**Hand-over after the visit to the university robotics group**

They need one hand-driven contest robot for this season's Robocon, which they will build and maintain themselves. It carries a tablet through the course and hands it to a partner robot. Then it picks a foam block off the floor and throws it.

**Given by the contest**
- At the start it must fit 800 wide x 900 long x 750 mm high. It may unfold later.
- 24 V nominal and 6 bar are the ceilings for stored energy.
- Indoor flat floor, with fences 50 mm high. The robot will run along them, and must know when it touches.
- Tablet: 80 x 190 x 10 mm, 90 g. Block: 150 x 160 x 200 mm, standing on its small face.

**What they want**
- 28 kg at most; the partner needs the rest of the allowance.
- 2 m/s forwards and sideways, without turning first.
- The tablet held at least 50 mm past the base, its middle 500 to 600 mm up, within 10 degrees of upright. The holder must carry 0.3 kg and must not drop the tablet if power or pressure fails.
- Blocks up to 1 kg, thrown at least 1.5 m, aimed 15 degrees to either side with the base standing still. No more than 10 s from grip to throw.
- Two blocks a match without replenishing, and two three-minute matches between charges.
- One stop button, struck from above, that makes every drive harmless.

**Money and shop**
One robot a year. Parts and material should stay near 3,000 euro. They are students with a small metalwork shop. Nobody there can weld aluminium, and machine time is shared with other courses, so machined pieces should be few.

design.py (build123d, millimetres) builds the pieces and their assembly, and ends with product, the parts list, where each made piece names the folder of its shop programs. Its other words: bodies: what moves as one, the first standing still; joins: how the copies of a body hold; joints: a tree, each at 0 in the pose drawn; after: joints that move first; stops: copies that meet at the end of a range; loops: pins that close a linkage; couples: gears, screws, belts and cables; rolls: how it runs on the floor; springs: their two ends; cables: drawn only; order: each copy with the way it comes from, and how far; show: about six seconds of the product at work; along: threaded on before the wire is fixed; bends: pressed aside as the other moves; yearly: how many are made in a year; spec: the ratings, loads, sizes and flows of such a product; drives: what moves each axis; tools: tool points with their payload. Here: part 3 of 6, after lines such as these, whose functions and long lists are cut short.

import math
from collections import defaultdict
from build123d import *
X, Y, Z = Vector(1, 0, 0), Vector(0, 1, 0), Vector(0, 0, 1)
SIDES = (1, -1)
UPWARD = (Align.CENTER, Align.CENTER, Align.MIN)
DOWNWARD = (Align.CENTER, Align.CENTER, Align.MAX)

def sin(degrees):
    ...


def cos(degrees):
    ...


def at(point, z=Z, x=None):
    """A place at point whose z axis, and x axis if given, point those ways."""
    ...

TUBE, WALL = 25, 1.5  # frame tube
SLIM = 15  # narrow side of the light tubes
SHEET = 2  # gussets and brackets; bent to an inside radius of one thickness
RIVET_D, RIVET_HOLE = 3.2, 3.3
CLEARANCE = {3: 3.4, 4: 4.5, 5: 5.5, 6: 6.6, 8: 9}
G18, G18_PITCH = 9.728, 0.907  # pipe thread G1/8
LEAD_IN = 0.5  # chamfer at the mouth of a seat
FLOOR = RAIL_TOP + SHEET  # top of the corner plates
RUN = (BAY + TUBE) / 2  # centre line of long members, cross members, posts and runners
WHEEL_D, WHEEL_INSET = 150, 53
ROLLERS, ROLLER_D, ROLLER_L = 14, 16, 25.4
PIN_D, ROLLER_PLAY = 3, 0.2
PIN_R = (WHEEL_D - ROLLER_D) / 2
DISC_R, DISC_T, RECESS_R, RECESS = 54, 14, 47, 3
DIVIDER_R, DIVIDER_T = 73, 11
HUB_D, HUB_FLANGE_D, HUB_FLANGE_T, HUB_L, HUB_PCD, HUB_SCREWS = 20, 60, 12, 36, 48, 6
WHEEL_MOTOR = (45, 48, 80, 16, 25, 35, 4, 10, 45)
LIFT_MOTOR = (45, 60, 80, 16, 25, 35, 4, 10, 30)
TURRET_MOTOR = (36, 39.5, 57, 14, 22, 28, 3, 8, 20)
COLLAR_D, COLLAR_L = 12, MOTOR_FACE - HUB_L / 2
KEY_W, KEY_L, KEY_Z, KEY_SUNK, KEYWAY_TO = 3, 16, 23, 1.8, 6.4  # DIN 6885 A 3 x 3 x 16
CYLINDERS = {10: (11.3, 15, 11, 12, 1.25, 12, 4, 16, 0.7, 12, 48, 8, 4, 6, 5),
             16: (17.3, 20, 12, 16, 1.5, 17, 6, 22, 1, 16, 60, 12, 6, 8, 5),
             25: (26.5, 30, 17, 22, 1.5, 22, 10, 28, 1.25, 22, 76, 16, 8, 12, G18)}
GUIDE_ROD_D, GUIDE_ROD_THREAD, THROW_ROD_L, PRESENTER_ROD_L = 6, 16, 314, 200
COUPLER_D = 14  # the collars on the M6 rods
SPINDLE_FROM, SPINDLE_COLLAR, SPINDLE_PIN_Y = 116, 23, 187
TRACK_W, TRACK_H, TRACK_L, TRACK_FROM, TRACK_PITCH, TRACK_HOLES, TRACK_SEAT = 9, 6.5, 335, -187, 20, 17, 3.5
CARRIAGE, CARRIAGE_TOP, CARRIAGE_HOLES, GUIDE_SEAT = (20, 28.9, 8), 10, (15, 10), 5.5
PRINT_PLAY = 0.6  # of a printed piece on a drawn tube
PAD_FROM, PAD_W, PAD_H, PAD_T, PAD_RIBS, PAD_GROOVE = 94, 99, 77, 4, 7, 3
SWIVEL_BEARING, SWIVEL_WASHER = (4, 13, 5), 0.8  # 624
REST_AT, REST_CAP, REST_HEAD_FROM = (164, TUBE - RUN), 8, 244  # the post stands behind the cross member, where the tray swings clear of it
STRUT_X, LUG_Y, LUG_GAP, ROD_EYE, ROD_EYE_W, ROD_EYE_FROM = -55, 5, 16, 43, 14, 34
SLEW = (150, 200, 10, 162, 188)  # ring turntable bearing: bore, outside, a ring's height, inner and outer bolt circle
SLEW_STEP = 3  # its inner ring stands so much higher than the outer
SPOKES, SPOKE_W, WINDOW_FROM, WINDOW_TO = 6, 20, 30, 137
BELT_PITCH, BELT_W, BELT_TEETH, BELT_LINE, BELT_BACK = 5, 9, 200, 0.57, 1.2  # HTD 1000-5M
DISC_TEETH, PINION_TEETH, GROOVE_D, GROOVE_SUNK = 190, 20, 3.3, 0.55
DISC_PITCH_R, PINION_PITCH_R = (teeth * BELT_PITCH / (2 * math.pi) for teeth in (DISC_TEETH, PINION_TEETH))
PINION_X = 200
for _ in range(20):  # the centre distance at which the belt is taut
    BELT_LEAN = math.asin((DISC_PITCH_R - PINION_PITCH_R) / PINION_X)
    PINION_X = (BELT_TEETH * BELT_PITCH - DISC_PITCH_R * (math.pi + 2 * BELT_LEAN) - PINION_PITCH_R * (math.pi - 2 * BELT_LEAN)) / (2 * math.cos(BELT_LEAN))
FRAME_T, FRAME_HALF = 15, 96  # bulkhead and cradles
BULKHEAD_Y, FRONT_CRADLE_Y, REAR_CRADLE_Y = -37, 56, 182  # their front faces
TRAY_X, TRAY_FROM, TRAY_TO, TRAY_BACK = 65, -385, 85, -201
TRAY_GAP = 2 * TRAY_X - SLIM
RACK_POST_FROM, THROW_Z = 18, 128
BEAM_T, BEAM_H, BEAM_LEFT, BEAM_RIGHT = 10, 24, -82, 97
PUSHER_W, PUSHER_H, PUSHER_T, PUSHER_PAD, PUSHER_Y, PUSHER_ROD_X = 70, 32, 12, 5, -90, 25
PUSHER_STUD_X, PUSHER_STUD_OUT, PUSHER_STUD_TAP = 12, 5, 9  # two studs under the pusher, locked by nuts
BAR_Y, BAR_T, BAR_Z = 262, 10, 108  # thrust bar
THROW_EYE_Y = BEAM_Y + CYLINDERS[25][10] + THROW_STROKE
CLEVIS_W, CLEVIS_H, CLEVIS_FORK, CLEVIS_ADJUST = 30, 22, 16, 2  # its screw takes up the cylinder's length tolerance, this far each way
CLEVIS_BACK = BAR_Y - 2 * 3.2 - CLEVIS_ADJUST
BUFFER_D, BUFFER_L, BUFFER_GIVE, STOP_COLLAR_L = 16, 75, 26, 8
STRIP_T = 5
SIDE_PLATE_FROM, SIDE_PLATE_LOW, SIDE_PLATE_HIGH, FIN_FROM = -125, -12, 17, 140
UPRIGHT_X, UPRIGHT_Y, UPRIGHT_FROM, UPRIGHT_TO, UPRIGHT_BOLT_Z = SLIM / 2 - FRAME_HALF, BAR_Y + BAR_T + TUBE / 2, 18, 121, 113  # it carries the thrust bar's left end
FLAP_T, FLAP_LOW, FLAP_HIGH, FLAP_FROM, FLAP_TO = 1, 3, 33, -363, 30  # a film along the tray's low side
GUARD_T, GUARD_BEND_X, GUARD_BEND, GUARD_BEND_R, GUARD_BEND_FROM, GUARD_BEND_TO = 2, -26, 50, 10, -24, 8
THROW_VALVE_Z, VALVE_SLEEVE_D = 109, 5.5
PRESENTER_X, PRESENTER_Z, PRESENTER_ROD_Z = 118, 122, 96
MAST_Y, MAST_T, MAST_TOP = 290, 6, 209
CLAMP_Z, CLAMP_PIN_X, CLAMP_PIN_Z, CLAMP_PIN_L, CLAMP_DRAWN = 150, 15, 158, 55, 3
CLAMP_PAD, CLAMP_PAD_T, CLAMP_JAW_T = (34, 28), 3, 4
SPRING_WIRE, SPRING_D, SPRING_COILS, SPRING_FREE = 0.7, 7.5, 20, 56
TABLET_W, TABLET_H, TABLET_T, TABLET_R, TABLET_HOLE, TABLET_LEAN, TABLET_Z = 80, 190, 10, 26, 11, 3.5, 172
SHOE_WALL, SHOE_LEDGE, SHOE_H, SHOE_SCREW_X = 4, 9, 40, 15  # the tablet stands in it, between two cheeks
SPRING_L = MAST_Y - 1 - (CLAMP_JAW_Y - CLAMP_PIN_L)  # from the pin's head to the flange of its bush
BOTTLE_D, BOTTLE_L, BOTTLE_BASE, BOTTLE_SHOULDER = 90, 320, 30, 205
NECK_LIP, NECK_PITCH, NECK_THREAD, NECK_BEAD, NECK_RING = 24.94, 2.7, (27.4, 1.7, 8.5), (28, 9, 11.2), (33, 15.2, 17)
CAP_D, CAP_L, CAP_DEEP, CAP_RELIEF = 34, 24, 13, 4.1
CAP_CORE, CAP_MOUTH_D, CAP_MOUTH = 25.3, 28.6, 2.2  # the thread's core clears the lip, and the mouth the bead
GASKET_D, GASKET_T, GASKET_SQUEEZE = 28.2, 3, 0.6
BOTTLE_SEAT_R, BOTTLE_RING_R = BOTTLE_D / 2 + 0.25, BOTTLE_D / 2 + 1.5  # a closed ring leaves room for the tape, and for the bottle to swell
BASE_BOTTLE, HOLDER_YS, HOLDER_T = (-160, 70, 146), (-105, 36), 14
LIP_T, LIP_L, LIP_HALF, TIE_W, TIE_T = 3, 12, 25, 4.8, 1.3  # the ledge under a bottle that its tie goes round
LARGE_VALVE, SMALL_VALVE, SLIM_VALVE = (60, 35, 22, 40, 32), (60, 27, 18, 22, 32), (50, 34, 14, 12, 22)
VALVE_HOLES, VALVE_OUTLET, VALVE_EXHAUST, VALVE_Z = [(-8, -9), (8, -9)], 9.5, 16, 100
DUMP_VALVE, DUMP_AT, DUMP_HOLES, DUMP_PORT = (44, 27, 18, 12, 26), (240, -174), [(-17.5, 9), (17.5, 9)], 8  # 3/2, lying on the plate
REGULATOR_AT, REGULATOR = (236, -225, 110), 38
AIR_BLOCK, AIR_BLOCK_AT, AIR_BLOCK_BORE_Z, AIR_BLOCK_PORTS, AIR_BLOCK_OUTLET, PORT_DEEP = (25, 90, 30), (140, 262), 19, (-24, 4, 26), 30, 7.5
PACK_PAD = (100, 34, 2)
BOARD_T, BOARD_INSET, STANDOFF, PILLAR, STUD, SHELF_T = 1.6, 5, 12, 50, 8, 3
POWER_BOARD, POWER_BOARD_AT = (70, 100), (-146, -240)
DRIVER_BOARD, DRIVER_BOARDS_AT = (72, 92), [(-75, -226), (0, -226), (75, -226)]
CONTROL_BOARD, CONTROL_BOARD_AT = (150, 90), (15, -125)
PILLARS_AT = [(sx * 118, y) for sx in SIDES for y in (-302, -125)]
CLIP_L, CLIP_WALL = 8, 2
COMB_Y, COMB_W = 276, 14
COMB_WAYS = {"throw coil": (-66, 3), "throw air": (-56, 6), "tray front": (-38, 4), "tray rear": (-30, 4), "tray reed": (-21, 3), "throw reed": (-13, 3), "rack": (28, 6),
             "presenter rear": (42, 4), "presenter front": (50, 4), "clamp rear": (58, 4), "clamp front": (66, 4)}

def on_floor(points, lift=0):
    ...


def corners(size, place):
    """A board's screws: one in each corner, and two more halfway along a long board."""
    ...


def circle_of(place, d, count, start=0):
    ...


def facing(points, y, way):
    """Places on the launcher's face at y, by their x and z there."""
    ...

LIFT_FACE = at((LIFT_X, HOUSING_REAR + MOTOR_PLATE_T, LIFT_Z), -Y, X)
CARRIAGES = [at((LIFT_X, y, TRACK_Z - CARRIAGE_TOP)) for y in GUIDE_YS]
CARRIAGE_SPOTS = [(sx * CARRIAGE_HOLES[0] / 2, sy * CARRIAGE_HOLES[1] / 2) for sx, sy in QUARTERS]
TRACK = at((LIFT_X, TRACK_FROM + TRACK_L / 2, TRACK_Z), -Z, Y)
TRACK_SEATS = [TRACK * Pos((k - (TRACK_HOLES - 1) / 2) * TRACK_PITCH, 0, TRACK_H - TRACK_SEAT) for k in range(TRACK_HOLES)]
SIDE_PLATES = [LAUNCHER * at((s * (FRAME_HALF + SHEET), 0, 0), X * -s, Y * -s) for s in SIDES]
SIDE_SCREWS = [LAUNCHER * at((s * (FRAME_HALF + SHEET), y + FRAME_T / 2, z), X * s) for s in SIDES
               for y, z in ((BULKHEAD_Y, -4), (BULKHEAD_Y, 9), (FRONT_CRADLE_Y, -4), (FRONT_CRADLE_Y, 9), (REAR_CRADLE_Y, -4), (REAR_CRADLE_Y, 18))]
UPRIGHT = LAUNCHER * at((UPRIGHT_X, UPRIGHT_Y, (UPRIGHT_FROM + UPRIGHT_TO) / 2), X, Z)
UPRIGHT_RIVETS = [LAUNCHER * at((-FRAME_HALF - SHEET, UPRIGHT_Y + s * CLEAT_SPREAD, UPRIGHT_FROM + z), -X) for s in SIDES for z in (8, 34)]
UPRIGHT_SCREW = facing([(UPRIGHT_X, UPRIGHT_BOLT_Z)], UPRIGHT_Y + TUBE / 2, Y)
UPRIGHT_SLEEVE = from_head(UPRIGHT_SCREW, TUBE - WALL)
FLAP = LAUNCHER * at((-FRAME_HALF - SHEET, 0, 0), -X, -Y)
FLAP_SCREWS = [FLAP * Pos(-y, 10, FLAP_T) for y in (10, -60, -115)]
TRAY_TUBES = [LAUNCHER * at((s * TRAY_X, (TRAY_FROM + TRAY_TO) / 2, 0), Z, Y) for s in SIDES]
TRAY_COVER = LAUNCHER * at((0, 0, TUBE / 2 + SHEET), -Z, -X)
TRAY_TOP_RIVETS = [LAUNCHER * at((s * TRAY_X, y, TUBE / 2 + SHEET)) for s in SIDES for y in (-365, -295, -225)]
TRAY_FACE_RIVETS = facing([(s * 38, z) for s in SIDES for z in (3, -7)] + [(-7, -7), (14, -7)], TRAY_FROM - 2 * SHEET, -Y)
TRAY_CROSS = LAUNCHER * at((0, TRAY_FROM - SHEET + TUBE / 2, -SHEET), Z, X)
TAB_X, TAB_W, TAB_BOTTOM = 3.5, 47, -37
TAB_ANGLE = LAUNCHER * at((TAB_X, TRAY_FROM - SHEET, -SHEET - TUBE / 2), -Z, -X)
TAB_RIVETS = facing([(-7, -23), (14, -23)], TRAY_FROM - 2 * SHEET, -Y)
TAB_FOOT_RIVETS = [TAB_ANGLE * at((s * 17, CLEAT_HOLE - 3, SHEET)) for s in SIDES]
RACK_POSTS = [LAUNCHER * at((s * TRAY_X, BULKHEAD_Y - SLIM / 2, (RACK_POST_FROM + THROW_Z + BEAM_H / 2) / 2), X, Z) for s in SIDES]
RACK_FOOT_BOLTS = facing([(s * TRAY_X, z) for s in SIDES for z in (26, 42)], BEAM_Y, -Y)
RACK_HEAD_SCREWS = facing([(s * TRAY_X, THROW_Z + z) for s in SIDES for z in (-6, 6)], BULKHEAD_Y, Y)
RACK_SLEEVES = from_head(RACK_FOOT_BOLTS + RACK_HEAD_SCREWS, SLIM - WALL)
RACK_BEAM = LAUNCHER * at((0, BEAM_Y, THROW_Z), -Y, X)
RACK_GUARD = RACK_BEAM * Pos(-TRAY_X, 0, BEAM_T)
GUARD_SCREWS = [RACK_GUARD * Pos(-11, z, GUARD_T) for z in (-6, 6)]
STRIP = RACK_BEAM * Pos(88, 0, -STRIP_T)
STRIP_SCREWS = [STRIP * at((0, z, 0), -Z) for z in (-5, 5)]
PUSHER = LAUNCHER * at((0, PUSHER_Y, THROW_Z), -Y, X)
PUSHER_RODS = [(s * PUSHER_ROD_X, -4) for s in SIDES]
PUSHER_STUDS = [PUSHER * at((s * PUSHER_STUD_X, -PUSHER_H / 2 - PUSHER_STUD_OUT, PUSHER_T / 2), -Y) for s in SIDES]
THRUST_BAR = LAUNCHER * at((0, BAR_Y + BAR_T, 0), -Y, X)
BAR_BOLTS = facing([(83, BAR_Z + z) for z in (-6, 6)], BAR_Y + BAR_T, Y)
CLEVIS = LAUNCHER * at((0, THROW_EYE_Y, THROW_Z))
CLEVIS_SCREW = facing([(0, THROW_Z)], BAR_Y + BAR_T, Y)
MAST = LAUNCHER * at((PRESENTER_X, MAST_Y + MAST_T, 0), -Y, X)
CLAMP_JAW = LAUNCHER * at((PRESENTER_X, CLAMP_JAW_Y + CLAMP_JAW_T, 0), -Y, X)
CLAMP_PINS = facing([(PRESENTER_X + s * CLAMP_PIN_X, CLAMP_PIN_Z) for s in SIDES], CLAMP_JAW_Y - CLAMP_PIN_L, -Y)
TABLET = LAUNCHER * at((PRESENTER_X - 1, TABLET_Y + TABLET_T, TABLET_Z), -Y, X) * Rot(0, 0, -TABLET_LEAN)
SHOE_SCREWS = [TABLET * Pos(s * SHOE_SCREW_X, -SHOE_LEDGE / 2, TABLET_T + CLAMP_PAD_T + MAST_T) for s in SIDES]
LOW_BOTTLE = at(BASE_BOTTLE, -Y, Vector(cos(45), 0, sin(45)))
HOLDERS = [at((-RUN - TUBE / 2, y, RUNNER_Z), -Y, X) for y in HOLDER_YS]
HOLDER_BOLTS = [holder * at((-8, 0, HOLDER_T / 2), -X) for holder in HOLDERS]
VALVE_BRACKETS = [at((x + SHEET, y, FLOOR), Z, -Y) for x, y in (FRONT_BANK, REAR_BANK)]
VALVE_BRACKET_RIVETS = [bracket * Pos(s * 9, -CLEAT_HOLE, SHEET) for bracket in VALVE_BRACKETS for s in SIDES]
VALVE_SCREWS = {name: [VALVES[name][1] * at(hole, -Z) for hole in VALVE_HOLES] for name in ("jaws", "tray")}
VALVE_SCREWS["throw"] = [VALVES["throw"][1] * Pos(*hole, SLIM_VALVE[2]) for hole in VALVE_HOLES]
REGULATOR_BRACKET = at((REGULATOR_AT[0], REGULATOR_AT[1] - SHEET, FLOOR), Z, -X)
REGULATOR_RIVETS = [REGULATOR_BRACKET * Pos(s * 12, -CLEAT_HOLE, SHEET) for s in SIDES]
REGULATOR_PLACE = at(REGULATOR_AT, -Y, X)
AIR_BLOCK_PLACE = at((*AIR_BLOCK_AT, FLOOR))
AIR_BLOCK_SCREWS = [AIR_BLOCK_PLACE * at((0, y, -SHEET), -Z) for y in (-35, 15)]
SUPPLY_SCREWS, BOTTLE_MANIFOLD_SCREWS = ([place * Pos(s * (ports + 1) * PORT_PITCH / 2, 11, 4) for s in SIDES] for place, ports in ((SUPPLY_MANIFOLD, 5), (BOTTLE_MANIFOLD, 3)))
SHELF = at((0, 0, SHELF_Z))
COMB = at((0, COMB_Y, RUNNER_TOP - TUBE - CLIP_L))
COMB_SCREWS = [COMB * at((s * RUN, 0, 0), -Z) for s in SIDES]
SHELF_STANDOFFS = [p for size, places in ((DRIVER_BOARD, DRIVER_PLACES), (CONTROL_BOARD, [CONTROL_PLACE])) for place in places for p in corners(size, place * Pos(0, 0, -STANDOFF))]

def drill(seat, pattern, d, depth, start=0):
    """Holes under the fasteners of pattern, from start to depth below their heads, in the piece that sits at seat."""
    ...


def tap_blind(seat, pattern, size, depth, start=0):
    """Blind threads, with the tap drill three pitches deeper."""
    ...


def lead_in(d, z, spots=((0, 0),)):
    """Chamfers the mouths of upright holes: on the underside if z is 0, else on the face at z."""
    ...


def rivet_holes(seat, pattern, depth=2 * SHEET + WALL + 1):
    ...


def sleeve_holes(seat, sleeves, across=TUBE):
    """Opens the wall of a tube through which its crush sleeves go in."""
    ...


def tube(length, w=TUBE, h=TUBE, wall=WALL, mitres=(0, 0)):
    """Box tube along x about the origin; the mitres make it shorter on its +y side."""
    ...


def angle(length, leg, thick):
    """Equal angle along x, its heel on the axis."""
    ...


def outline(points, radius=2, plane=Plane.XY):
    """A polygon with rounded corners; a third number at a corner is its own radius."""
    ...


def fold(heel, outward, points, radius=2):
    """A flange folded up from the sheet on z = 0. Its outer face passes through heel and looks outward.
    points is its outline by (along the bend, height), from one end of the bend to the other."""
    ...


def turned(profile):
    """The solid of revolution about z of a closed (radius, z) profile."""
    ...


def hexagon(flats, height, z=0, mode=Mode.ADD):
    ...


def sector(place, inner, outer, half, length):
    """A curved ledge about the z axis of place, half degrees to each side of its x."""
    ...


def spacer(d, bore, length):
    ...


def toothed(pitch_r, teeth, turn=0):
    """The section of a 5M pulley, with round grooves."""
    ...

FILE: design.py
def make_right_side_plate():
    """Ties the cross walls together and rises behind them to the thrust bar."""
    end, top, front = BAR_Y - 2 * SHEET, BAR_Z + 13, BULKHEAD_Y - 2
    points = [(end, top, 0), (end, SIDE_PLATE_LOW, 0), (front, SIDE_PLATE_LOW), (front, SIDE_PLATE_HIGH), (FIN_FROM, SIDE_PLATE_HIGH, 10), (205, top, 10)]
    with BuildPart() as plate:
        extrude(outline([(-p[0], *p[1:]) for p in points], 3), SHEET)
        fold((-BAR_Y, 0, 0), -X, [(SIDE_PLATE_LOW, 14), (BAR_Z - 30, 14), (BAR_Z - 14, 22), (top, 22)])
        drill(SIDE_PLATES[0], SIDE_SCREWS, 3.8, SHEET)
        drill(SIDE_PLATES[0], BAR_BOLTS, CLEARANCE[4], BAR_T + SHEET)
    return plate.part


def make_left_side_plate():
    """Ties the cross walls together, and ends in a gusset for the upright; its heel is cut away for the runner."""
    end, top, low, high = UPRIGHT_Y + TUBE / 2, UPRIGHT_FROM + 41, SIDE_PLATE_LOW, SIDE_PLATE_HIGH
    with BuildPart() as plate:
        extrude(outline([(end, top), (end, UPRIGHT_FROM), (245, low, 10), (SIDE_PLATE_FROM + 40, low), (SIDE_PLATE_FROM, 4), (SIDE_PLATE_FROM, high), (FIN_FROM, high, 10), (end - TUBE, top, 10)], 3), SHEET)
        drill(SIDE_PLATES[1], SIDE_SCREWS, 3.8, SHEET)
        rivet_holes(SIDE_PLATES[1], UPRIGHT_RIVETS)
        drill(SIDE_PLATES[1], FLAP_SCREWS, CLEARANCE[3], FLAP_T + SHEET)
    return plate.part


def make_rack_upright():
    with BuildPart() as post:
        tube(UPRIGHT_TO - UPRIGHT_FROM, TUBE, SLIM)
        rivet_holes(UPRIGHT, UPRIGHT_RIVETS)
        drill(UPRIGHT, UPRIGHT_SCREW, CLEARANCE[5], TUBE)
        sleeve_holes(UPRIGHT, UPRIGHT_SLEEVE)
        drill(UPRIGHT, VALVE_SCREWS["throw"], CLEARANCE[3], SLIM_VALVE[2] + SLIM)
        drill(UPRIGHT, VALVE_SCREWS["throw"], VALVE_SLEEVE_D + 0.2, SLIM_VALVE[2] + SLIM / 2)
    return post.part


def make_flap():
    """Steadies the block on the rolled tray, and gives way to one that is set down askew."""
    points = [(FLAP_TO, FLAP_LOW), (-200, FLAP_LOW, 200), (FLAP_FROM, 9), (FLAP_FROM, 16), (-265, 26, 200), (-200, FLAP_HIGH, 200), (-115, FLAP_HIGH, 200), (FLAP_TO, 26)]
    with BuildPart() as flap:
        extrude(outline([(-p[0], *p[1:]) for p in points], 3), FLAP_T)
        drill(FLAP, FLAP_SCREWS, CLEARANCE[3], FLAP_T)
        drill(FLAP, SIDE_SCREWS[7:8], 8, 0, -FLAP_T)  # clears a screw's head
    return flap.part


def make_tray_tube():
    with BuildPart() as rail:
        tube(TRAY_TO - TRAY_FROM, SLIM, TUBE)
        rivet_holes(TRAY_TUBES[0], TRAY_TOP_RIVETS)
    return rail.part


def make_tray_cross_tube():
    with BuildPart() as cross:
        tube(TRAY_GAP)
        rivet_holes(TRAY_CROSS, TRAY_FACE_RIVETS + TAB_FOOT_RIVETS)
    return cross.part


def make_tray_cover():
    """The plate that the block lies on, folded down to the riveted face in front and to the piston rod behind."""
    top, wide, half, front, rear = TUBE / 2 + SHEET, TRAY_X + SLIM / 2, TRAY_GAP / 2 - 1, TRAY_FROM, TRAY_BACK - 2 * SHEET
    face, tab = top + TUBE / 2 + SHEET, top - TAB_BOTTOM
    right = [(half, front, 0), (half, front + 4, 1), (wide, front + 4), (wide, rear - 4), (half - 20, rear - 4, 1), (half - 20, rear, 0)]
    with BuildPart() as cover:
        extrude(outline(right + [(-p[0], *p[1:]) for p in right[::-1]]), SHEET)
        fold((0, front - 2 * SHEET, 0), -Y, [(-half, face), (TAB_X - TAB_W / 2, face), (TAB_X - TAB_W / 2, tab), (TAB_X + TAB_W / 2, tab), (TAB_X + TAB_W / 2, face), (half, face)], 1)
        fold((0, TRAY_BACK, 0), Y, [(20 - half, top + 10), (half - 20, top + 10)])
        rivet_holes(TRAY_COVER, TRAY_TOP_RIVETS + TRAY_FACE_RIVETS + TAB_RIVETS)
        drill(TRAY_COVER, facing([(0, 0)], TRAY_BACK, Y), CLEARANCE[6], SHEET)
    return cover.part


def make_tab_angle():
    with BuildPart() as stiffener:
        angle(TAB_W, 20, SHEET)
        rivet_holes(TAB_ANGLE, TAB_RIVETS + TAB_FOOT_RIVETS)
    return stiffener.part


def make_rack_post():
    with BuildPart() as post:
        tube(THROW_Z + BEAM_H / 2 - RACK_POST_FROM, SLIM, SLIM)
        drill(RACK_POSTS[0], RACK_FOOT_BOLTS + RACK_HEAD_SCREWS, CLEARANCE[4], SLIM)
        sleeve_holes(RACK_POSTS[0], RACK_SLEEVES, SLIM)
    return post.part


def make_rack_beam():
    h = BEAM_H / 2
    with BuildPart() as beam:
        extrude(outline([(BEAM_LEFT, -h), (-40, -h, 8), (-30, -17, 8), (30, -17, 8), (40, -h, 8), (BEAM_RIGHT, -h), (BEAM_RIGHT, h), (24, h, 8), (12, 17, 8), (-12, 17, 8), (-24, h, 8), (BEAM_LEFT, h)]), BEAM_T)
        Hole(CYLINDERS[25][3] / 2 + 0.1)
        with Locations(*PUSHER_RODS):
            Hole(4)
        lead_in(8, BEAM_T, PUSHER_RODS)
        drill(RACK_BEAM, RACK_HEAD_SCREWS, 4, SLIM + BEAM_T)  # tapped
        drill(RACK_BEAM, STRIP_SCREWS + GUARD_SCREWS, 3, STRIP_T + BEAM_T)  # tapped
    return beam.part


GUARD_FACE = [(GUARD_BEND_X, GUARD_BEND_FROM, 0), (-19, -31, 6), (-2, -28), (-3, 14), (-12, 17), (-15, 45, 1), (-19, 45, 1), (GUARD_BEND_X, 22), (GUARD_BEND_X, GUARD_BEND_TO, 0)]
GUARD_LEAF = [(0, GUARD_BEND_TO, 0), (-19, -6, 5), (-8, -20, 8), (0, GUARD_BEND_FROM, 0)]


def make_rack_guard():
    """Shields the left bottles from the block; its leaf is bent back round them."""
    bend = Axis((GUARD_BEND_X, 0, -GUARD_BEND_R), -Y)
    with BuildPart() as guard:
        extrude(outline(GUARD_FACE, 3), GUARD_T)
        with BuildSketch(Plane.YZ.offset(GUARD_BEND_X)) as section:
            with Locations((GUARD_BEND_FROM, 0)):
                Rectangle(GUARD_BEND_TO - GUARD_BEND_FROM, GUARD_T, align=Align.MIN)
        revolve(section.sketch, bend, GUARD_BEND)
        extrude(outline(GUARD_LEAF, plane=Plane(Pos(bend.position) * Rot(0, -GUARD_BEND, 0) * Pos(0, 0, GUARD_BEND_R))), GUARD_T)
        drill(RACK_GUARD, GUARD_SCREWS, CLEARANCE[3], GUARD_T)
    return guard.part


def make_guide_strip():
    with BuildPart() as strip:
        extrude(outline([(-9, -11), (9, -11), (9, 6, 2), (112, -35), (117, -8), (-9, 37)]), STRIP_T)
        drill(STRIP, STRIP_SCREWS, CLEARANCE[3], STRIP_T)
    return strip.part


def make_pusher():
    w, h = PUSHER_W / 2, PUSHER_H / 2
    fingers = [(w, h + 13, 5), (10, h + 13, 5), (10, h + 1, 4), (-10, h + 1, 4), (-10, h + 13, 5), (-w, h + 13, 5)]
    with BuildPart() as pusher:
        extrude(outline([(-w, -h), (w, -h), *fingers], 7), PUSHER_T)
        Hole(CYLINDERS[25][6] / 2)  # tapped M10 x 1.25
        with Locations(*PUSHER_RODS):
            Hole(GUIDE_ROD_D / 2)  # tapped
        tap_blind(PUSHER, PUSHER_STUDS, 3, PUSHER_STUD_OUT + PUSHER_STUD_TAP)
    return pusher.part


def make_pusher_pad():
    with BuildPart() as pad:
        with BuildSketch():
            RectangleRounded(PUSHER_W, PUSHER_H, 7)
        extrude(amount=PUSHER_PAD)
    return pad.part


def guide_rod(length):
    Cylinder(GUIDE_ROD_D / 2, length, align=DOWNWARD)
    chamfer(edges().filter_by(GeomType.CIRCLE), LEAD_IN)


GUIDE_BUSH_BORE = GUIDE_ROD_D + 0.2
GUIDE_BUSH_PROFILE = [(3.7, -9), (4.03, -8.4), (4.03, 0), (5.5, 0), (5.5, 1)]


def make_guide_bush():
    """The second throw rod only keeps the pusher from turning, so its bush has room for the scatter of the rods' spacing."""
    with BuildPart() as bush:
        turned([(GUIDE_BUSH_BORE / 2, -9), *GUIDE_BUSH_PROFILE, (GUIDE_BUSH_BORE / 2, 1)])
    return bush.part


def make_throw_rod():
    with BuildPart() as rod:
        guide_rod(THROW_ROD_L)
    return rod.part


def make_presenter_rod():
    with BuildPart() as rod:
        guide_rod(PRESENTER_ROD_L)
    return rod.part


def make_stop_collar():
    with BuildPart() as collar:
        spacer(COUPLER_D, GUIDE_ROD_D, STOP_COLLAR_L)  # tapped
    return collar.part


def make_thrust_bar():
    low, high, x = BAR_Z - 13, BAR_Z + 12, PRESENTER_X
    with BuildPart() as bar:
        extrude(outline([(-FRAME_HALF, high - 14), (-60, high - 14), (-31, low - 8), (31, low - 8), (39, low), (x - 20, low), (x - 10, PRESENTER_ROD_Z - 10), (x + 14, PRESENTER_ROD_Z - 10),
                         (x + 14, PRESENTER_Z + 14), (x - 10, PRESENTER_Z + 14), (x - 22, high), (22, high), (12, THROW_Z + 11), (-12, THROW_Z + 11), (-22, high), (-FRAME_HALF, high)], 6), BAR_T)
        drill(THRUST_BAR, BAR_BOLTS, CLEARANCE[4], BAR_T)
        drill(THRUST_BAR, UPRIGHT_SCREW, 5, TUBE + BAR_T)  # tapped
        drill(THRUST_BAR, CLEVIS_SCREW, CLEARANCE[6], BAR_T)
        drill(THRUST_BAR, BOTTLE_MANIFOLD_SCREWS, 3, 20)  # tapped
        with Locations((x, PRESENTER_Z)):
            Hole(CYLINDERS[16][3] / 2 + 0.1)
        with Locations((x, PRESENTER_ROD_Z)):
            Hole(4)
        lead_in(8, BAR_T, [(x, PRESENTER_ROD_Z)])
    return bar.part


def make_clevis():
    w, gap, back = CLEVIS_W / 2, CYLINDERS[25][11] / 2 + 0.2, CLEVIS_BACK - THROW_EYE_Y
    with BuildPart() as clevis:
        extrude(outline([(-w, -9), (-gap, -9), (-gap, CLEVIS_FORK, 4.5), (gap, CLEVIS_FORK, 4.5), (gap, -9), (w, -9), (w, back), (-w, back)], 1), CLEVIS_H / 2, both=True)
        Cylinder(CYLINDERS[25][12] / 2, 2 * CLEVIS_W, rotation=(0, 90, 0), mode=Mode.SUBTRACT)
        drill(CLEVIS, CLEVIS_SCREW, 6, BAR_Y + BAR_T - THROW_EYE_Y)  # tapped
    return clevis.part


def make_mast():
    half = CLAMP_PAD[0] / 2 + 1
    with BuildPart() as mast:
        extrude(outline([(-10, PRESENTER_ROD_Z - 9), (10, PRESENTER_ROD_Z - 9), (10, 128), (half + 5, 144), (half + 5, 168), (half, 176), (half, MAST_TOP),
                         (-half, MAST_TOP), (-half, 176), (-half - 5, 168), (-half - 5, 144), (-10, 128)], 5), MAST_T)
        with Locations((0, PRESENTER_Z), (0, PRESENTER_ROD_Z)):
            Hole(3)  # tapped
        with Locations((0, CLAMP_Z)):
            Hole(CYLINDERS[10][3] / 2 + 0.1)
        drill(MAST, CLAMP_PINS, 7, CLAMP_PIN_L)  # reamed for the bushes
        drill(MAST, SHOE_SCREWS, 3.8, MAST_T)
    return mast.part


def make_clamp_jaw():
    half = CLAMP_PAD[0] / 2 + 1
    with BuildPart() as jaw:
        extrude(outline([(-10, CLAMP_Z - 8), (10, CLAMP_Z - 8), (half + 4, CLAMP_PIN_Z - 6), (half + 4, 168), (half, 176), (half, MAST_TOP),
                         (-half, MAST_TOP), (-half, 176), (-half - 4, 168), (-half - 4, CLAMP_PIN_Z - 6)], 4), CLAMP_JAW_T)
        with Locations((0, CLAMP_Z)):
            Hole(CLEARANCE[4] / 2)
        drill(CLAMP_JAW, CLAMP_PINS, 4, CLAMP_PIN_L + CLAMP_JAW_T)  # tapped
    return jaw.part


def make_clamp_pad():
    with BuildPart() as pad:
        with BuildSketch():
            RectangleRounded(*CLAMP_PAD, 3)
        extrude(amount=CLAMP_PAD_T)
    return pad.part


def make_clamp_spring():
    with BuildPart() as spring:
        Cylinder(SPRING_D / 2, SPRING_L, align=UPWARD)
        Hole(SPRING_D / 2 - SPRING_WIRE)
    return spring.part


def make_tablet_shoe():
    """The tablet's foot stands in it, so that a knock cannot turn it in the clamp; it is open at the top and the rear."""
    half, deep = (TABLET_W + PRINT_PLAY) / 2, TABLET_T + CLAMP_PAD_T
    outer = half + SHOE_WALL
    with BuildPart() as shoe:
        extrude(outline([(-outer, -SHOE_LEDGE, TABLET_R), (outer, -SHOE_LEDGE, TABLET_R), (outer, SHOE_H), (half + 1.5, SHOE_H, 0), (half, SHOE_H - 3, 0), (half, 0, TABLET_R),
                         (-half, 0, TABLET_R), (-half, SHOE_H - 3, 0), (-half - 1.5, SHOE_H, 0), (-outer, SHOE_H)], 1), deep)
        drill(TABLET, SHOE_SCREWS, 2.8, MAST_T + deep)
    return shoe.part


def make_tablet():
    """The gerege: a plaque with a raised rim, a ringed hole and three raised panels."""
    relief, hole_y = 1, TABLET_H - 54
    with BuildPart() as tablet:
        with BuildSketch():
            with Locations((0, TABLET_H / 2)):
                RectangleRounded(TABLET_W, TABLET_H, TABLET_R)
        extrude(amount=TABLET_T)
        with BuildSketch(Plane.XY.offset(TABLET_T)):
            with Locations((0, (TABLET_H + 36) / 2)):
                RectangleRounded(TABLET_W - 8, TABLET_H - 44, TABLET_R - 4)
            with Locations((0, hole_y)):
                Circle(TABLET_HOLE, mode=Mode.SUBTRACT)
            with Locations((0, 84)):
                with GridLocations(22, 0, 3, 1):
                    SlotOverall(60, 12, rotation=90, mode=Mode.SUBTRACT)
        extrude(amount=-relief, mode=Mode.SUBTRACT)
        with Locations((0, hole_y)):
            Hole(TABLET_HOLE / 2)
    return tablet.part


# ================================================================ air
CAP_PROFILE = [(CAP_D / 2 - 0.5, 0), (CAP_D / 2, 0.5), (CAP_D / 2, CAP_L - 3), (CAP_D / 2 - 3, CAP_L)]


def make_bottle_cap():
    """For a PCO 1881 neck: a mouth that clears the bead, two and a half turns of blunt thread, and a relief that holds the gasket."""
    mouth, major = CAP_MOUTH_D / 2, NECK_THREAD[0] / 2
    with BuildPart() as cap:
        turned([(mouth, 0), *CAP_PROFILE, (G18 / 2, CAP_L), (G18 / 2, CAP_DEEP), (mouth, CAP_DEEP), (mouth, CAP_DEEP - CAP_RELIEF), (major, CAP_DEEP - CAP_RELIEF),
                (major, CAP_MOUTH), (mouth, CAP_MOUTH)])
    return cap.part


def make_cap_gasket():
    with BuildPart() as gasket:
        Cylinder(GASKET_D / 2, GASKET_T, align=UPWARD)
        Hole(7)
    return gasket.part


def make_bottle_holder():
    bottle = HOLDERS[0].inverse() * LOW_BOTTLE
    with BuildPart() as holder:
        extrude(outline([(0, 10), (-8, 10), (-8, -6), (-22, -6), (-22, -45), (0, -45)], 1), HOLDER_T)
        with Locations(bottle):
            Cylinder(BOTTLE_SEAT_R, BOTTLE_L, align=UPWARD, mode=Mode.SUBTRACT)
        sector(bottle * Pos(0, 0, -bottle.position.Z + HOLDER_T - 3), BOTTLE_SEAT_R, BOTTLE_D / 2 + LIP_T, LIP_HALF, LIP_L + 3)
        drill(HOLDERS[0], HOLDER_BOLTS[:1], CLEARANCE[4], 10)
    return holder.part


def make_valve_bracket():
    with BuildPart() as bracket:
        extrude(outline([(-27, -2 * SHEET, 0), (-27, -24), (27, -24), (27, -2 * SHEET, 0)]), SHEET)
        fold((0, 0, 0), Y, [(-27, 16), (-17, 94), (17, 94), (27, 16)])
        rivet_holes(VALVE_BRACKETS[0], VALVE_BRACKET_RIVETS)
        drill(VALVE_BRACKETS[0], VALVE_SCREWS["jaws"], CLEARANCE[3], 50)
    return bracket.part


def make_regulator_bracket():
    high = REGULATOR_AT[2] - FLOOR
    with BuildPart() as bracket:
        extrude(outline([(-25, -2 * SHEET, 0), (-25, -24), (25, -24), (25, -2 * SHEET, 0)]), SHEET)
        fold((0, 0, 0), Y, [(-25, 16), (-21, high + 21, 10), (21, high + 21, 10), (25, 16)])
        rivet_holes(REGULATOR_BRACKET, REGULATOR_RIVETS)
        drill(REGULATOR_BRACKET, [REGULATOR_PLACE * Pos(0, 0, SHEET)], 28.4, SHEET)
    return bracket.part


AIR_BLOCK_ENDS = [AIR_BLOCK_PLACE * at((0, s * AIR_BLOCK[1] / 2, AIR_BLOCK_BORE_Z), Y * s, X) for s in SIDES]
AIR_BLOCK_TOPS = [AIR_BLOCK_PLACE * Pos(0, y, AIR_BLOCK[2]) for y in AIR_BLOCK_PORTS]
AIR_BLOCK_SIDE = AIR_BLOCK_PLACE * at((AIR_BLOCK[0] / 2, AIR_BLOCK_OUTLET, AIR_BLOCK_BORE_Z), X, Y)


def make_air_block():
    with BuildPart() as block:
        Box(*AIR_BLOCK, align=UPWARD)
        drill(AIR_BLOCK_PLACE, AIR_BLOCK_ENDS[:1], 8.8, AIR_BLOCK[1])
        drill(AIR_BLOCK_PLACE, AIR_BLOCK_TOPS, 8.8, AIR_BLOCK[2] - AIR_BLOCK_BORE_Z)
        drill(AIR_BLOCK_PLACE, [AIR_BLOCK_SIDE], 8.8, AIR_BLOCK[0] / 2)
        drill(AIR_BLOCK_PLACE, [*AIR_BLOCK_ENDS, *AIR_BLOCK_TOPS, AIR_BLOCK_SIDE], G18, PORT_DEEP)  # tapped
        tap_blind(AIR_BLOCK_PLACE, AIR_BLOCK_SCREWS, 4, SHEET + 9)
    return block.part


# ================================================================ electrics
def make_cable_comb():
    """Grips the runs that cross the deck's hinge; they snap in from the front."""
    with BuildPart() as comb:
        with BuildSketch():
            RectangleRounded(2 * RUN + TUBE, COMB_W, 3)
            for x, d in COMB_WAYS.values():
                with Locations((x, 0)):
                    Circle(d / 2 + 0.1, mode=Mode.SUBTRACT)
                    Rectangle(0.75 * d, COMB_W, align=(Align.CENTER, Align.MAX), mode=Mode.SUBTRACT)
        extrude(amount=CLIP_L)
        drill(COMB, COMB_SCREWS, 3.8, CLIP_L)
    return comb.part


def make_pack_pad():
    with BuildPart() as pad:
        with BuildSketch():
            RectangleRounded(*PACK_PAD[:2], 3)
        extrude(amount=PACK_PAD[2])
    return pad.part


def make_shelf():
    half = PILLARS_AT[0][0] + 6
    with BuildPart() as shelf:
        extrude(outline([(-half, -309), (-104, -309), (-90, -276), (90, -276), (104, -309), (half, -309), (half, -116), (96, -76), (-66, -76), (-half, -116)], 5), SHELF_T)
        with BuildSketch():  # windows, through which the boards shed their heat
            with Locations(*DRIVER_BOARDS_AT):
                RectangleRounded(DRIVER_BOARD[0] - 22, DRIVER_BOARD[1] - 28, 6)
            with Locations(CONTROL_BOARD_AT):
                with GridLocations(CONTROL_BOARD[0] / 2 - BOARD_INSET, 0, 2, 1):
                    RectangleRounded(CONTROL_BOARD[0] / 2 - 22, CONTROL_BOARD[1] - 30, 6)
        extrude(amount=SHELF_T, mode=Mode.SUBTRACT)
        drill(SHELF, on_floor(PILLARS_AT, PILLAR + SHELF_T), CLEARANCE[3], SHELF_T)
        drill(SHELF, SHELF_STANDOFFS, CLEARANCE[3], SHELF_T)
    return shelf.part


def board(size):
    Box(*size, BOARD_T, align=UPWARD)
    drill(Pos(), corners(size, Pos(0, 0, BOARD_T)), 3.2, BOARD_T)


def make_power_board():
    with BuildPart() as pcb:
        board(POWER_BOARD)
    return pcb.part


def make_driver_board():
    with BuildPart() as pcb:
        board(DRIVER_BOARD)
    return pcb.part


def make_control_board():
    with BuildPart() as pcb:
        board(CONTROL_BOARD)
    return pcb.part


# ================================================================ bought: fasteners
CAP_HEADS = {3: (5.5, 2.5), 4: (7, 3), 5: (8.5, 4), 6: (10, 5)}  # ISO 4762: head, key
NUTS = {3: (5.5, 4, 1.5), 4: (7, 5, 2.2), 5: (8, 6.2, 2.5), 6: (10, 7, 3.2), 8: (13, 9.2, 4), 10: (17, 10, 5)}  # across flats, height of ISO 10511 and of ISO 4035
SHOULDER_SCREWS = {5: (4, 8, 9, 4, 2.5), 6: (5, 9.5, 10, 4.5, 3), 8: (6, 11, 13, 5.5, 4), 10: (8, 13, 16, 7, 5)}  # ISO 7379: thread, its length, head, its height, key


def shank(d, length):
    return [(0, -length), (d / 2 - 0.1 * d, -length), (d / 2, 0.1 * d - length)]


def make_cap_screw(d, length):
    head, key = CAP_HEADS[d]
    with BuildPart() as screw:
        turned([*shank(d, length), (d / 2, 0), (head / 2, 0), (head / 2, 0.9 * d), (head / 2 - 0.1 * d, d), (0, d)])
        hexagon(key, d, 0.45 * d, Mode.SUBTRACT)
    return screw.part


def make_button_screw(d, length):
    with BuildPart() as screw:
        turned([*shank(d, length), (d / 2, 0), (0.95 * d, 0), (0.95 * d, 0.1 * d), (0.75 * d, 0.37 * d), (0.42 * d, 0.55 * d), (0, 0.55 * d)])
        hexagon(0.625 * d, d, 0.2 * d, Mode.SUBTRACT)
    return screw.part


def make_countersunk_screw(d, length):
    with BuildPart() as screw:
        turned([*shank(d, length), (d / 2, -0.62 * d), (1.12 * d, 0), (0, 0)])
        hexagon(0.625 * d, d, -0.44 * d, Mode.SUBTRACT)
    return screw.part


def make_tapping_screw(d, length):
    with BuildPart() as screw:
        turned([(0, -length), (0.1 * d, -length), (d / 2, 0.8 * d - length), (d / 2, 0), (0.95 * d, 0), (0.95 * d, 0.45 * d), (0.64 * d, 0.83 * d), (0, 0.83 * d)])
        with Locations((0, 0, 0.4 * d)):
            for turn in (0, 90):
                Box(d, 0.2 * d, d, rotation=(0, 0, turn), align=UPWARD, mode=Mode.SUBTRACT)
    return screw.part


def make_set_screw(d, length):
    with BuildPart() as screw:
        turned([*shank(d, length), (d / 2, 0), (0, 0)])
        hexagon(d / 2, d, -d / 2, Mode.SUBTRACT)
    return screw.part


def make_shoulder_screw(d, length):
    thread, long, head, high, key = SHOULDER_SCREWS[d]
    with BuildPart() as screw:
        turned([*shank(thread, length + long), (thread / 2, -length), (d / 2 - 0.02, -length), (d / 2 - 0.02, 0), (head / 2, 0), (head / 2, high - 0.5), (head / 2 - 0.5, high), (0, high)])
        hexagon(key, high, 0.4 * high, Mode.SUBTRACT)
    return screw.part


def make_nut(d, flats, high):
    with BuildPart() as nut:
        hexagon(flats, high)
        Hole(d / 2)
    return nut.part


def make_lock_nut(d):
    flats, high, _ = NUTS[d]
    with BuildPart() as nut:
        hexagon(flats, 0.7 * high)
        Cylinder(0.46 * flats, high, align=UPWARD)
        Hole(d / 2)
    return nut.part


def make_ring(bore, d, thick):
    with BuildPart() as ring:
        Cylinder(d / 2, thick, align=UPWARD)
        Hole(bore / 2)
    return ring.part


def make_spring_pin(d, length):
    """A slotted pin as it sits in its hole; free, it is 0.4 larger."""
    with BuildPart() as pin:
        turned([(0.3 * d, 0), (0.44 * d, 0), (d / 2, 0.2 * d), (d / 2, length - 0.2 * d), (0.44 * d, length), (0.3 * d, length)])
        Box(d, 0.1 * d, length, align=(Align.MIN, Align.CENTER, Align.MIN), mode=Mode.SUBTRACT)
    return pin.part


def make_rivet(grip):
    """A blind rivet as set, with the stump of its mandrel."""
    r = RIVET_D / 2
    with BuildPart() as rivet:
        turned([(0, 0.4), (1, 0.4), (1, 1.3), (2.3, 1), (3.35, 0.4), (3.35, 0), (r, 0), (r, -grip), (2.3, -grip), (2.3, -grip - 1.5), (r, -grip - 4.3), (0, -grip - 4.3)])
    return rivet.part


def make_key():
    with BuildPart() as key:
        with BuildSketch(Plane.YZ):
            SlotOverall(KEY_L, KEY_W, rotation=90)
        extrude(amount=KEY_W)
    return key.part


def make_standoff(length):
    with BuildPart() as standoff:
        hexagon(5.5, length)
        Cylinder(1.5, STUD, align=DOWNWARD)
        with Locations((0, 0, length)):
            Cylinder(1.5, 7, align=DOWNWARD, mode=Mode.SUBTRACT)
    return standoff.part


def make_bush(bore):
    """A flanged polymer bush, 10 long and 0.06 oversize; the flange stands on z = 0."""
    with BuildPart() as bush:
        turned([(bore / 2 + 0.02, 1), (bore - 0.5, 1), (bore - 0.5, 0), (bore / 2 + 1.03, 0), (bore / 2 + 1.03, -9), (bore / 2 + 0.02, -9)])
    return bush.part


def make_jaw_pad():
    """On the outside of the near jaw, which nudges a block into place with it."""
    with BuildPart() as pad:
        Box(PAD_W, PAD_H, PAD_T, align=UPWARD)
        with Locations((0, 0, PAD_T)):
            with GridLocations(PAD_W / PAD_RIBS, 0, PAD_RIBS - 1, 1):
                Box(PAD_GROOVE, PAD_H, 1, align=DOWNWARD, mode=Mode.SUBTRACT)
    return pad.part


def make_swivel_outer_ring():
    """With its shields, which lie below its faces."""
    r, wide = SWIVEL_BEARING[1] / 2, SWIVEL_BEARING[2]
    with BuildPart() as ring:
        turned([(5, 0), (r, 0), (r, wide), (5, wide), (5, wide - 0.3), (3.55, wide - 0.3), (3.55, 0.3), (5, 0.3)])
    return ring.part


def make_rest_cap():
    with BuildPart() as cap:
        Box(TUBE, TUBE, REST_CAP, align=UPWARD)
        chamfer(cap.edges().group_by(Axis.Z)[-1], 2)
        Box(TUBE - 2 * WALL + 0.6, TUBE - 2 * WALL + 0.6, 12, align=DOWNWARD)
    return cap.part

# ================================================================ bought: drives
def make_wheel_disc():
    with BuildPart() as disc:
        Cylinder(DISC_R, DISC_T)
        with Locations(*[(0, 0, s * (DISC_T - RECESS) / 2) for s in SIDES]):
            Cylinder(RECESS_R, RECESS, mode=Mode.SUBTRACT)
        Hole(HUB_D / 2)
        with PolarLocations(HUB_PCD / 2, HUB_SCREWS):
            Hole(CLEARANCE[4] / 2)
    return disc.part


ROLLER_AXLES = [place * Rot(90, 0, 0) for place in circle_of(Pos(), 2 * PIN_R, ROLLERS)]


def make_wheel_rim():
    """The ring of thin dividers that carries the rollers' pins."""
    with BuildPart() as rim:
        with BuildSketch():
            Circle(DIVIDER_R)
            Circle(DISC_R, mode=Mode.SUBTRACT)
            with PolarLocations(PIN_R, ROLLERS):
                Rectangle(ROLLER_D + 1, ROLLER_L + 2 * ROLLER_PLAY, mode=Mode.SUBTRACT)
        extrude(amount=DIVIDER_T / 2, both=True)
        with Locations(*ROLLER_AXLES):
            Cylinder(PIN_D / 2, ROLLER_L + 1)
    return rim.part


def make_roller():
    half = ROLLER_L / 2
    end = math.sqrt((WHEEL_D / 2) ** 2 - half**2) - PIN_R
    with BuildPart() as roller:
        with BuildSketch(Plane.XZ):
            with BuildLine():  # the crown follows the wheel's rim
                ThreePointArc((end, -half), (ROLLER_D / 2, 0), (end, half))
                Polyline((end, half), (PIN_D / 2 + 0.05, half), (PIN_D / 2 + 0.05, -half), (end, -half))
            make_face()
        revolve(axis=Axis.Z)
    return roller.part


def make_gearbox(motor):
    d, long, _, _, pilot, circle, screw, shaft, _ = motor
    with BuildPart() as box:
        turned([(0, -long), (d / 2, -long), (d / 2, -10), (d / 2 - 0.4, -9.5), (d / 2, -9), (d / 2, -0.4), (d / 2 - 0.4, 0), (pilot / 2, 0), (pilot / 2, 2.5),
                (shaft / 2 + 1.1, 2.5), (shaft / 2 + 1.1, -8), (0, -8)])
        drill(Pos(), circle_of(Pos(), circle, 4, 45), screw, 8)
    return box.part


def make_motor(motor, brake=None):
    """The can, the brake if it has one, the encoder on its tail, and the socket."""
    d, gear, can, encoder = motor[:4]
    tail = -gear - can
    back = tail - (brake[1] if brake else 0)
    housing = [(0.4 * d, tail), (0.4 * d, tail - 2), (brake[0] / 2, tail - 2), (brake[0] / 2, back), (0.45 * d, back)] if brake else [(0.45 * d, tail)]
    with BuildPart() as body:
        turned([(0, -gear), (d / 2 - 0.1, -gear), (d / 2 - 0.1, tail + 1.5), (d / 2 - 1.5, tail), *housing, (0.45 * d, back - encoder), (0, back - encoder)])
        with Locations((0, 0, back - encoder)):
            Box(24 if brake else 15, 6, 4, align=DOWNWARD)
    return body.part


def make_wheel_shaft():
    r, long = WHEEL_MOTOR[7] / 2, WHEEL_MOTOR[8]
    with BuildPart() as shaft:
        turned([(0, -8), (COLLAR_D / 2, -8), (COLLAR_D / 2, COLLAR_L), (r, COLLAR_L), (r, long - 0.5), (r - 0.5, long), (2, long), (2, long - 10), (0, long - 10)])
        with BuildSketch(Plane.YZ.offset(r - KEY_SUNK)):
            with Locations((0, KEY_Z)):
                SlotOverall(KEY_L, KEY_W, rotation=90)
        extrude(amount=KEY_W, mode=Mode.SUBTRACT)
    return shaft.part


def make_lift_shaft():
    r, long = LIFT_MOTOR[7] / 2, LIFT_MOTOR[8]
    with BuildPart() as shaft:
        turned([(0, -8), (r, -8), (r, long - 0.5), (r - 0.5, long), (0, long)])
        with Locations((0, 0, LIFT_FACE.position.Y - SPINDLE_PIN_Y)):
            Cylinder(2, 4 * r, rotation=(0, 90, 0), mode=Mode.SUBTRACT)
    return shaft.part


def make_turret_shaft():
    r, long = TURRET_MOTOR[7] / 2, TURRET_MOTOR[8]
    with BuildPart() as shaft:
        turned([(0, -8), (r, -8), (r, long - 0.5), (r - 0.5, long), (0, long)])
        with Locations((r, 0, long)):
            Box(2, 2 * r, 15, align=DOWNWARD, mode=Mode.SUBTRACT)  # the flat
    return shaft.part


def make_pinion():
    face = BELT_W + 2
    with BuildPart() as pulley:
        extrude(toothed(PINION_PITCH_R, PINION_TEETH), face / 2, both=True)
        with Locations((0, 0, (face + 1.5) / 2), (0, 0, -(face + 1.5) / 2)):
            Cylinder(18, 1.5)
        Hole(TURRET_MOTOR[7] / 2)
        Cylinder(2, 20, rotation=(0, 90, 0), align=UPWARD, mode=Mode.SUBTRACT)
    return pulley.part


def belt_point(s, depth):
    """The point s along the pitch line from the far side of the disc, depth inside it; and the pulleys' centres lie on x."""
    big, small, a = DISC_PITCH_R, PINION_PITCH_R, BELT_LEAN
    side, s = (1, s) if s <= BELT_TEETH * BELT_PITCH / 2 else (-1, BELT_TEETH * BELT_PITCH - s)
    wrap, run = big * (math.pi / 2 + a), PINION_X * math.cos(a)
    if s < wrap:
        return -(big - depth) * math.cos(s / big), side * (big - depth) * math.sin(s / big)
    if s < wrap + run:
        return (big - depth) * math.sin(a) + (s - wrap) * math.cos(a), side * ((big - depth) * math.cos(a) - (s - wrap) * math.sin(a))
    turn = math.pi / 2 - a - (s - wrap - run) / small
    return PINION_X + (small - depth) * math.cos(turn), side * (small - depth) * math.sin(turn)


def make_belt():
    tooth = [(-1.4, 0.02), (-0.7, 1.8), (0.7, 1.8), (1.4, 0.02)]
    inside = [belt_point((k * BELT_PITCH + u) % (BELT_TEETH * BELT_PITCH), BELT_LINE + h - 0.03) for k in range(BELT_TEETH) for u, h in tooth]
    big, small = DISC_PITCH_R + BELT_BACK, PINION_PITCH_R + BELT_BACK
    a, b = (big * math.sin(BELT_LEAN), big * math.cos(BELT_LEAN)), (PINION_X + small * math.sin(BELT_LEAN), small * math.cos(BELT_LEAN))
    with BuildPart() as belt:
        with BuildLine() as back:
            Line(a, b)
            ThreePointArc(b, (PINION_X + small, 0), (b[0], -b[1]))
            Line((b[0], -b[1]), (a[0], -a[1]))
            ThreePointArc((a[0], -a[1]), (-big, 0), a)
        extrude(Face(back.wire(), [Wire.make_polygon(inside)]), BELT_W, dir=Z)
    return belt.part


SLEW_RACE_R, SLEW_RACE_Z = (SLEW[0] + SLEW[1]) / 4, (SLEW[2] + SLEW_STEP) / 2


def make_slew_outer_ring():
    p, c = SLEW_RACE_R + 0.3, SLEW_RACE_Z
    with BuildPart() as ring:
        turned([(p, 0), (SLEW[1] / 2, 0), (SLEW[1] / 2, SLEW[2]), (p, SLEW[2]), (p, c + 2.2), (p + 2.2, c), (p, c - 2.2)])
        with PolarLocations(SLEW[4] / 2, 4):
            Hole(2)
    return ring.part


def make_slew_inner_ring():
    p, c, top = SLEW_RACE_R - 0.3, SLEW_RACE_Z, SLEW_STEP + SLEW[2]
    with BuildPart() as ring:  # the row of balls is one ridge on this ring
        turned([(SLEW[0] / 2, SLEW_STEP), (p, SLEW_STEP), (p, c - 2.7), (p + 2.7, c), (p, c + 2.7), (p, top), (SLEW[0] / 2, top)])
        with PolarLocations(SLEW[3] / 2, SPOKES):
            Hole(2)
    return ring.part


def track_section(play):
    """The ball guide's rail, with a groove in each flank for the balls."""
    with BuildSketch(Plane.YZ) as section:
        Rectangle(TRACK_W + 2 * play, TRACK_H + play, align=(Align.CENTER, Align.MIN))
        with Locations(*[(s * TRACK_W / 2, TRACK_H - 2) for s in SIDES]):
            Circle(0.8 - play, mode=Mode.SUBTRACT)
    return section.sketch


def make_guide_rail():
    with BuildPart() as rail:
        extrude(track_section(0), TRACK_L / 2, both=True)
        drill(TRACK, TRACK_SEATS, 3.5, TRACK_H)
        drill(TRACK, TRACK_SEATS, 6, 0, -TRACK_SEAT)
    return rail.part


def make_carriage():
    """Its mounting face is z = 0."""
    with BuildPart() as carriage:  # each row of balls is one ridge
        Box(*CARRIAGE, align=UPWARD)
        extrude(CARRIAGES[0].inverse() * TRACK * track_section(0.02), TRACK_L, both=True, mode=Mode.SUBTRACT)
        with Locations(*CARRIAGE_SPOTS):
            Cylinder(1.5, 3, align=UPWARD, mode=Mode.SUBTRACT)
    return carriage.part


# ================================================================ bought: air
def ports(bore, stroke):
    """A cylinder's front and rear port, on its +y side; x points to the rod's end."""
    size = CYLINDERS[bore]
    return [at((0, size[1] / 2, z), Y, Z) for z in (-size[2] / 2, size[13] - size[10] - stroke + size[2] / 2)]


def make_barrel(bore, stroke):
    """The shoulder behind the nose lies on z = 0, and the rod comes out toward +z."""
    barrel, d, cap, nose, _, nose_l, rod, _, _, _, rear, eye_w, eye_hole, eye_r, port = CYLINDERS[bore]
    pivot = -rear - stroke
    end = pivot + eye_r
    with BuildPart() as body:
        turned([(0, end), (d / 2, end), (d / 2, end + cap), (barrel / 2, end + cap + 1), (barrel / 2, -cap - 1), (d / 2, -cap), (d / 2, 0), (nose / 2, 0), (nose / 2, nose_l - 0.8),
                (nose / 2 - 0.8, nose_l), (rod / 2 + 0.05, nose_l), (rod / 2 + 0.05, -cap), (bore / 2, -cap), (bore / 2, end + cap), (0, end + cap)])
        with Locations((0, 0, pivot)):
            Box(eye_w, 2 * eye_r, eye_r, align=UPWARD)
            Cylinder(eye_r, eye_w, rotation=(0, 90, 0))
            Cylinder(eye_hole / 2, 2 * eye_w, rotation=(0, 90, 0), mode=Mode.SUBTRACT)
        drill(Pos(), ports(bore, stroke), port, 7 if port > 5 else 4.5)
    return body.part


def make_piston(bore, stroke):
    """Piston and rod, drawn in."""
    _, _, cap, _, _, _, rod, reach, _, thread, rear, _, _, eye_r, _ = CYLINDERS[bore]
    low, high = eye_r - rear - stroke + cap, -cap - stroke
    with BuildPart() as piston:
        turned([(0, low), (bore / 2 - 0.05, low), (bore / 2 - 0.05, high), (rod / 2, high), (rod / 2, reach + thread - 0.5), (rod / 2 - 0.5, reach + thread), (0, reach + thread)])
    return piston.part


def make_rod_eye():
    """The shank's end lies on z = 0."""
    with BuildPart() as eye:  # the ball is one with the head
        hexagon(17, 6.5)
        Cylinder(7.5, ROD_EYE - 14, align=UPWARD)
        with Locations((0, 0, ROD_EYE - 15)):
            Box(10.5, 14, 6, align=UPWARD)
        with Locations(at((0, 0, ROD_EYE), X)):
            Cylinder(13, 10.5)
            Cylinder(6.5, ROD_EYE_W)
            Cylinder(5, ROD_EYE_W, mode=Mode.SUBTRACT)
        Cylinder(5, 20, align=UPWARD, mode=Mode.SUBTRACT)
    return eye.part


FITTING_H = 15
ELBOWS = {4: (5, 4, 8, 10.5, 12, 18.5), 6: (G18, 6, 13, 12.8, 14, 21)}  # by tube: thread, its length, hexagon, body, height of the tube's axis, reach


def make_fitting(d):
    """A straight push-in fitting G1/8; the port's face is z = 0."""
    with BuildPart() as fitting:
        turned([(0, -6), (G18 / 2, -6), (G18 / 2, 0), (5.8, 0), (5.8, FITTING_H - 3), (4.5, FITTING_H - 3), (4.5, FITTING_H - 1.5), (5.5, FITTING_H - 1.5), (5.5, FITTING_H), (0, FITTING_H)])
        hexagon(12, 5)
        Hole(d / 2 - 1)
        with Locations((0, 0, FITTING_H)):
            Cylinder(d / 2, FITTING_H, align=DOWNWARD, mode=Mode.SUBTRACT)
    return fitting.part


def make_elbow(d, needle=0):
    """A swivelling push-in elbow; its tube leaves along x. A soft-start elbow has a needle on top."""
    thread, long, flats, body, high, reach = ELBOWS[d]
    with BuildPart() as elbow:
        Cylinder(thread / 2, long, align=DOWNWARD)
        hexagon(flats, 4)
        Cylinder(flats / 2 - 0.5, high + needle, align=UPWARD)
        with Locations(at((-body / 2, 0, high), X)):
            Cylinder(body / 2, reach + body / 2, align=UPWARD)
        with Locations(at((-1, 0, high), X)):
            Cylinder(d / 2, reach + 1, align=UPWARD, mode=Mode.SUBTRACT)
        with Locations((0, 0, high)):
            Cylinder(d / 2 - 1, high + long, align=DOWNWARD, mode=Mode.SUBTRACT)
    return elbow.part


def make_exhaust_throttle():
    """A sintered silencer with a needle, its lock nut and its knob."""
    with BuildPart() as throttle:
        turned([(0, -6), (G18 / 2, -6), (G18 / 2, 0), (6, 0), (6, 3), (5, 3), (5, 11), (1.5, 11), (1.5, 16), (3.5, 16), (3.5, 20), (0, 20)])
        hexagon(6, 2, 11)
    return throttle.part


QUICK_BODY = at((8, 0, 30), Vector(cos(21), 0, -sin(21)), Y)  # on its swivel stem, over the cylinder's port; z points to the inlet


def make_quick_exhaust():
    with BuildPart() as valve:
        Cylinder(G18 / 2, 6, align=DOWNWARD)
        Cylinder(6.5, 26, align=UPWARD)
        with Locations((0, 0, 4)):
            Cylinder(7.5, 9, align=UPWARD)
        with Locations(QUICK_BODY):
            Cylinder(9, 44)
            with Locations((0, 0, -4), (0, 0, 12)):
                Cylinder(12, 13)
            with Locations((0, 0, 22), (0, 0, -22)):
                Cylinder(G18 / 2, 14, mode=Mode.SUBTRACT)
    return valve.part


def make_large_silencer():
    with BuildPart() as silencer:
        turned([(0, -6), (G18 / 2, -6), (G18 / 2, 0), (9, 0), (10, 2), (10, 53), (8, 56), (0, 56)])
        with Locations((0, 0, 20), (0, 0, 39)):
            with PolarLocations(10, 6):
                Box(2, 5, 15, mode=Mode.SUBTRACT)  # windows on the felt
    return silencer.part


def valve_ports(kind):
    """Outlets A and B, supply, and the two exhausts."""
    return [at((x, s * kind[1] / 2, kind[2] / 2), Y * s, Z) for x, s in ((VALVE_OUTLET, 1), (-VALVE_OUTLET, 1), (0, -1), (VALVE_EXHAUST, -1), (-VALVE_EXHAUST, -1))]


def make_valve_body(kind):
    """The mounting face is z = 0, the spool runs along x, the outlets look toward +y."""
    with BuildPart() as body:
        Box(*kind[:3], align=UPWARD)
        drill(Pos(), valve_ports(kind), G18, 7)
        with Locations(*VALVE_HOLES):
            Hole(1.65)
    return body.part


DUMP_PORTS = [at((x, s * DUMP_VALVE[1] / 2, DUMP_VALVE[2] / 2), Y * s, Z) for x, s in ((0, 1), (-DUMP_PORT, -1), (DUMP_PORT, -1))]  # outlet, supply, exhaust


def make_dump_valve():
    with BuildPart() as body:
        Box(*DUMP_VALVE[:3], align=UPWARD)
        drill(Pos(), DUMP_PORTS, G18, 7)
        with Locations(*DUMP_HOLES):
            Hole(1.65)
    return body.part


def make_silencer():
    with BuildPart() as silencer:
        turned([(0, -6), (G18 / 2, -6), (G18 / 2, 0), (5.5, 0), (5.5, 3), (4, 17), (0, 17)])
        hexagon(12, 3)
    return silencer.part


def make_valve_coil(kind):
    """The pilot, the coil with its nut, and the lead's socket."""
    long, high, thick, pilot, coil = kind
    with BuildPart() as head:
        with Locations((long / 2 + pilot / 2, 0, thick / 2)):
            Box(pilot, high - 1, thick - 0.6)
        with Locations((long / 2 + pilot + 1 + coil / 2, 0, thick / 2)):
            Box(coil, high - 4, thick - 0.6)
        chamfer(head.edges().filter_by(Axis.X), 1)
        with Locations(at((long / 2, 0, thick / 2), X)):
            Cylinder(0.4 * thick, pilot + coil + 9, align=UPWARD)
        with Locations((long / 2 + pilot + 1 + coil / 2, -high / 2 - 3, thick / 2)):
            Box(16, 12, 12)
    return head.part


def make_valve_button():
    with BuildPart() as button:
        Cylinder(3.5, 2, align=UPWARD)
    return button.part


def make_regulator():
    """The panel lies on z = 0 to 2 and the knob points to +z; air passes along x, and the gauge's port looks toward +y."""
    with BuildPart() as body:
        Box(REGULATOR, REGULATOR, REGULATOR, align=DOWNWARD)
        chamfer(body.edges().filter_by(Axis.Z), 3)
        Cylinder(14, 10, align=UPWARD)
        Cylinder(6, 22, align=UPWARD)
        drill(Pos(), [at(Vector(0, 0, -20) + way * REGULATOR / 2, way) for way in (X, -X, Y)], G18, 7)
    return body.part


def make_regulator_knob():
    with BuildPart() as knob:
        Cylinder(19.5, 24, align=UPWARD)
        fillet(knob.edges().group_by(Axis.Z)[-1], 3)
        with PolarLocations(24, 8):
            Cylinder(6, 24, align=UPWARD, mode=Mode.SUBTRACT)
        Cylinder(6, 12, align=UPWARD, mode=Mode.SUBTRACT)
    return knob.part


def make_gauge():
    with BuildPart() as gauge:
        turned([(0, -6), (G18 / 2, -6), (G18 / 2, 0), (5.5, 0), (5.5, 8), (18, 8), (20, 10), (20, 31), (18.5, 31), (18.5, 30), (0, 30)])
        hexagon(12, 5)
    return gauge.part
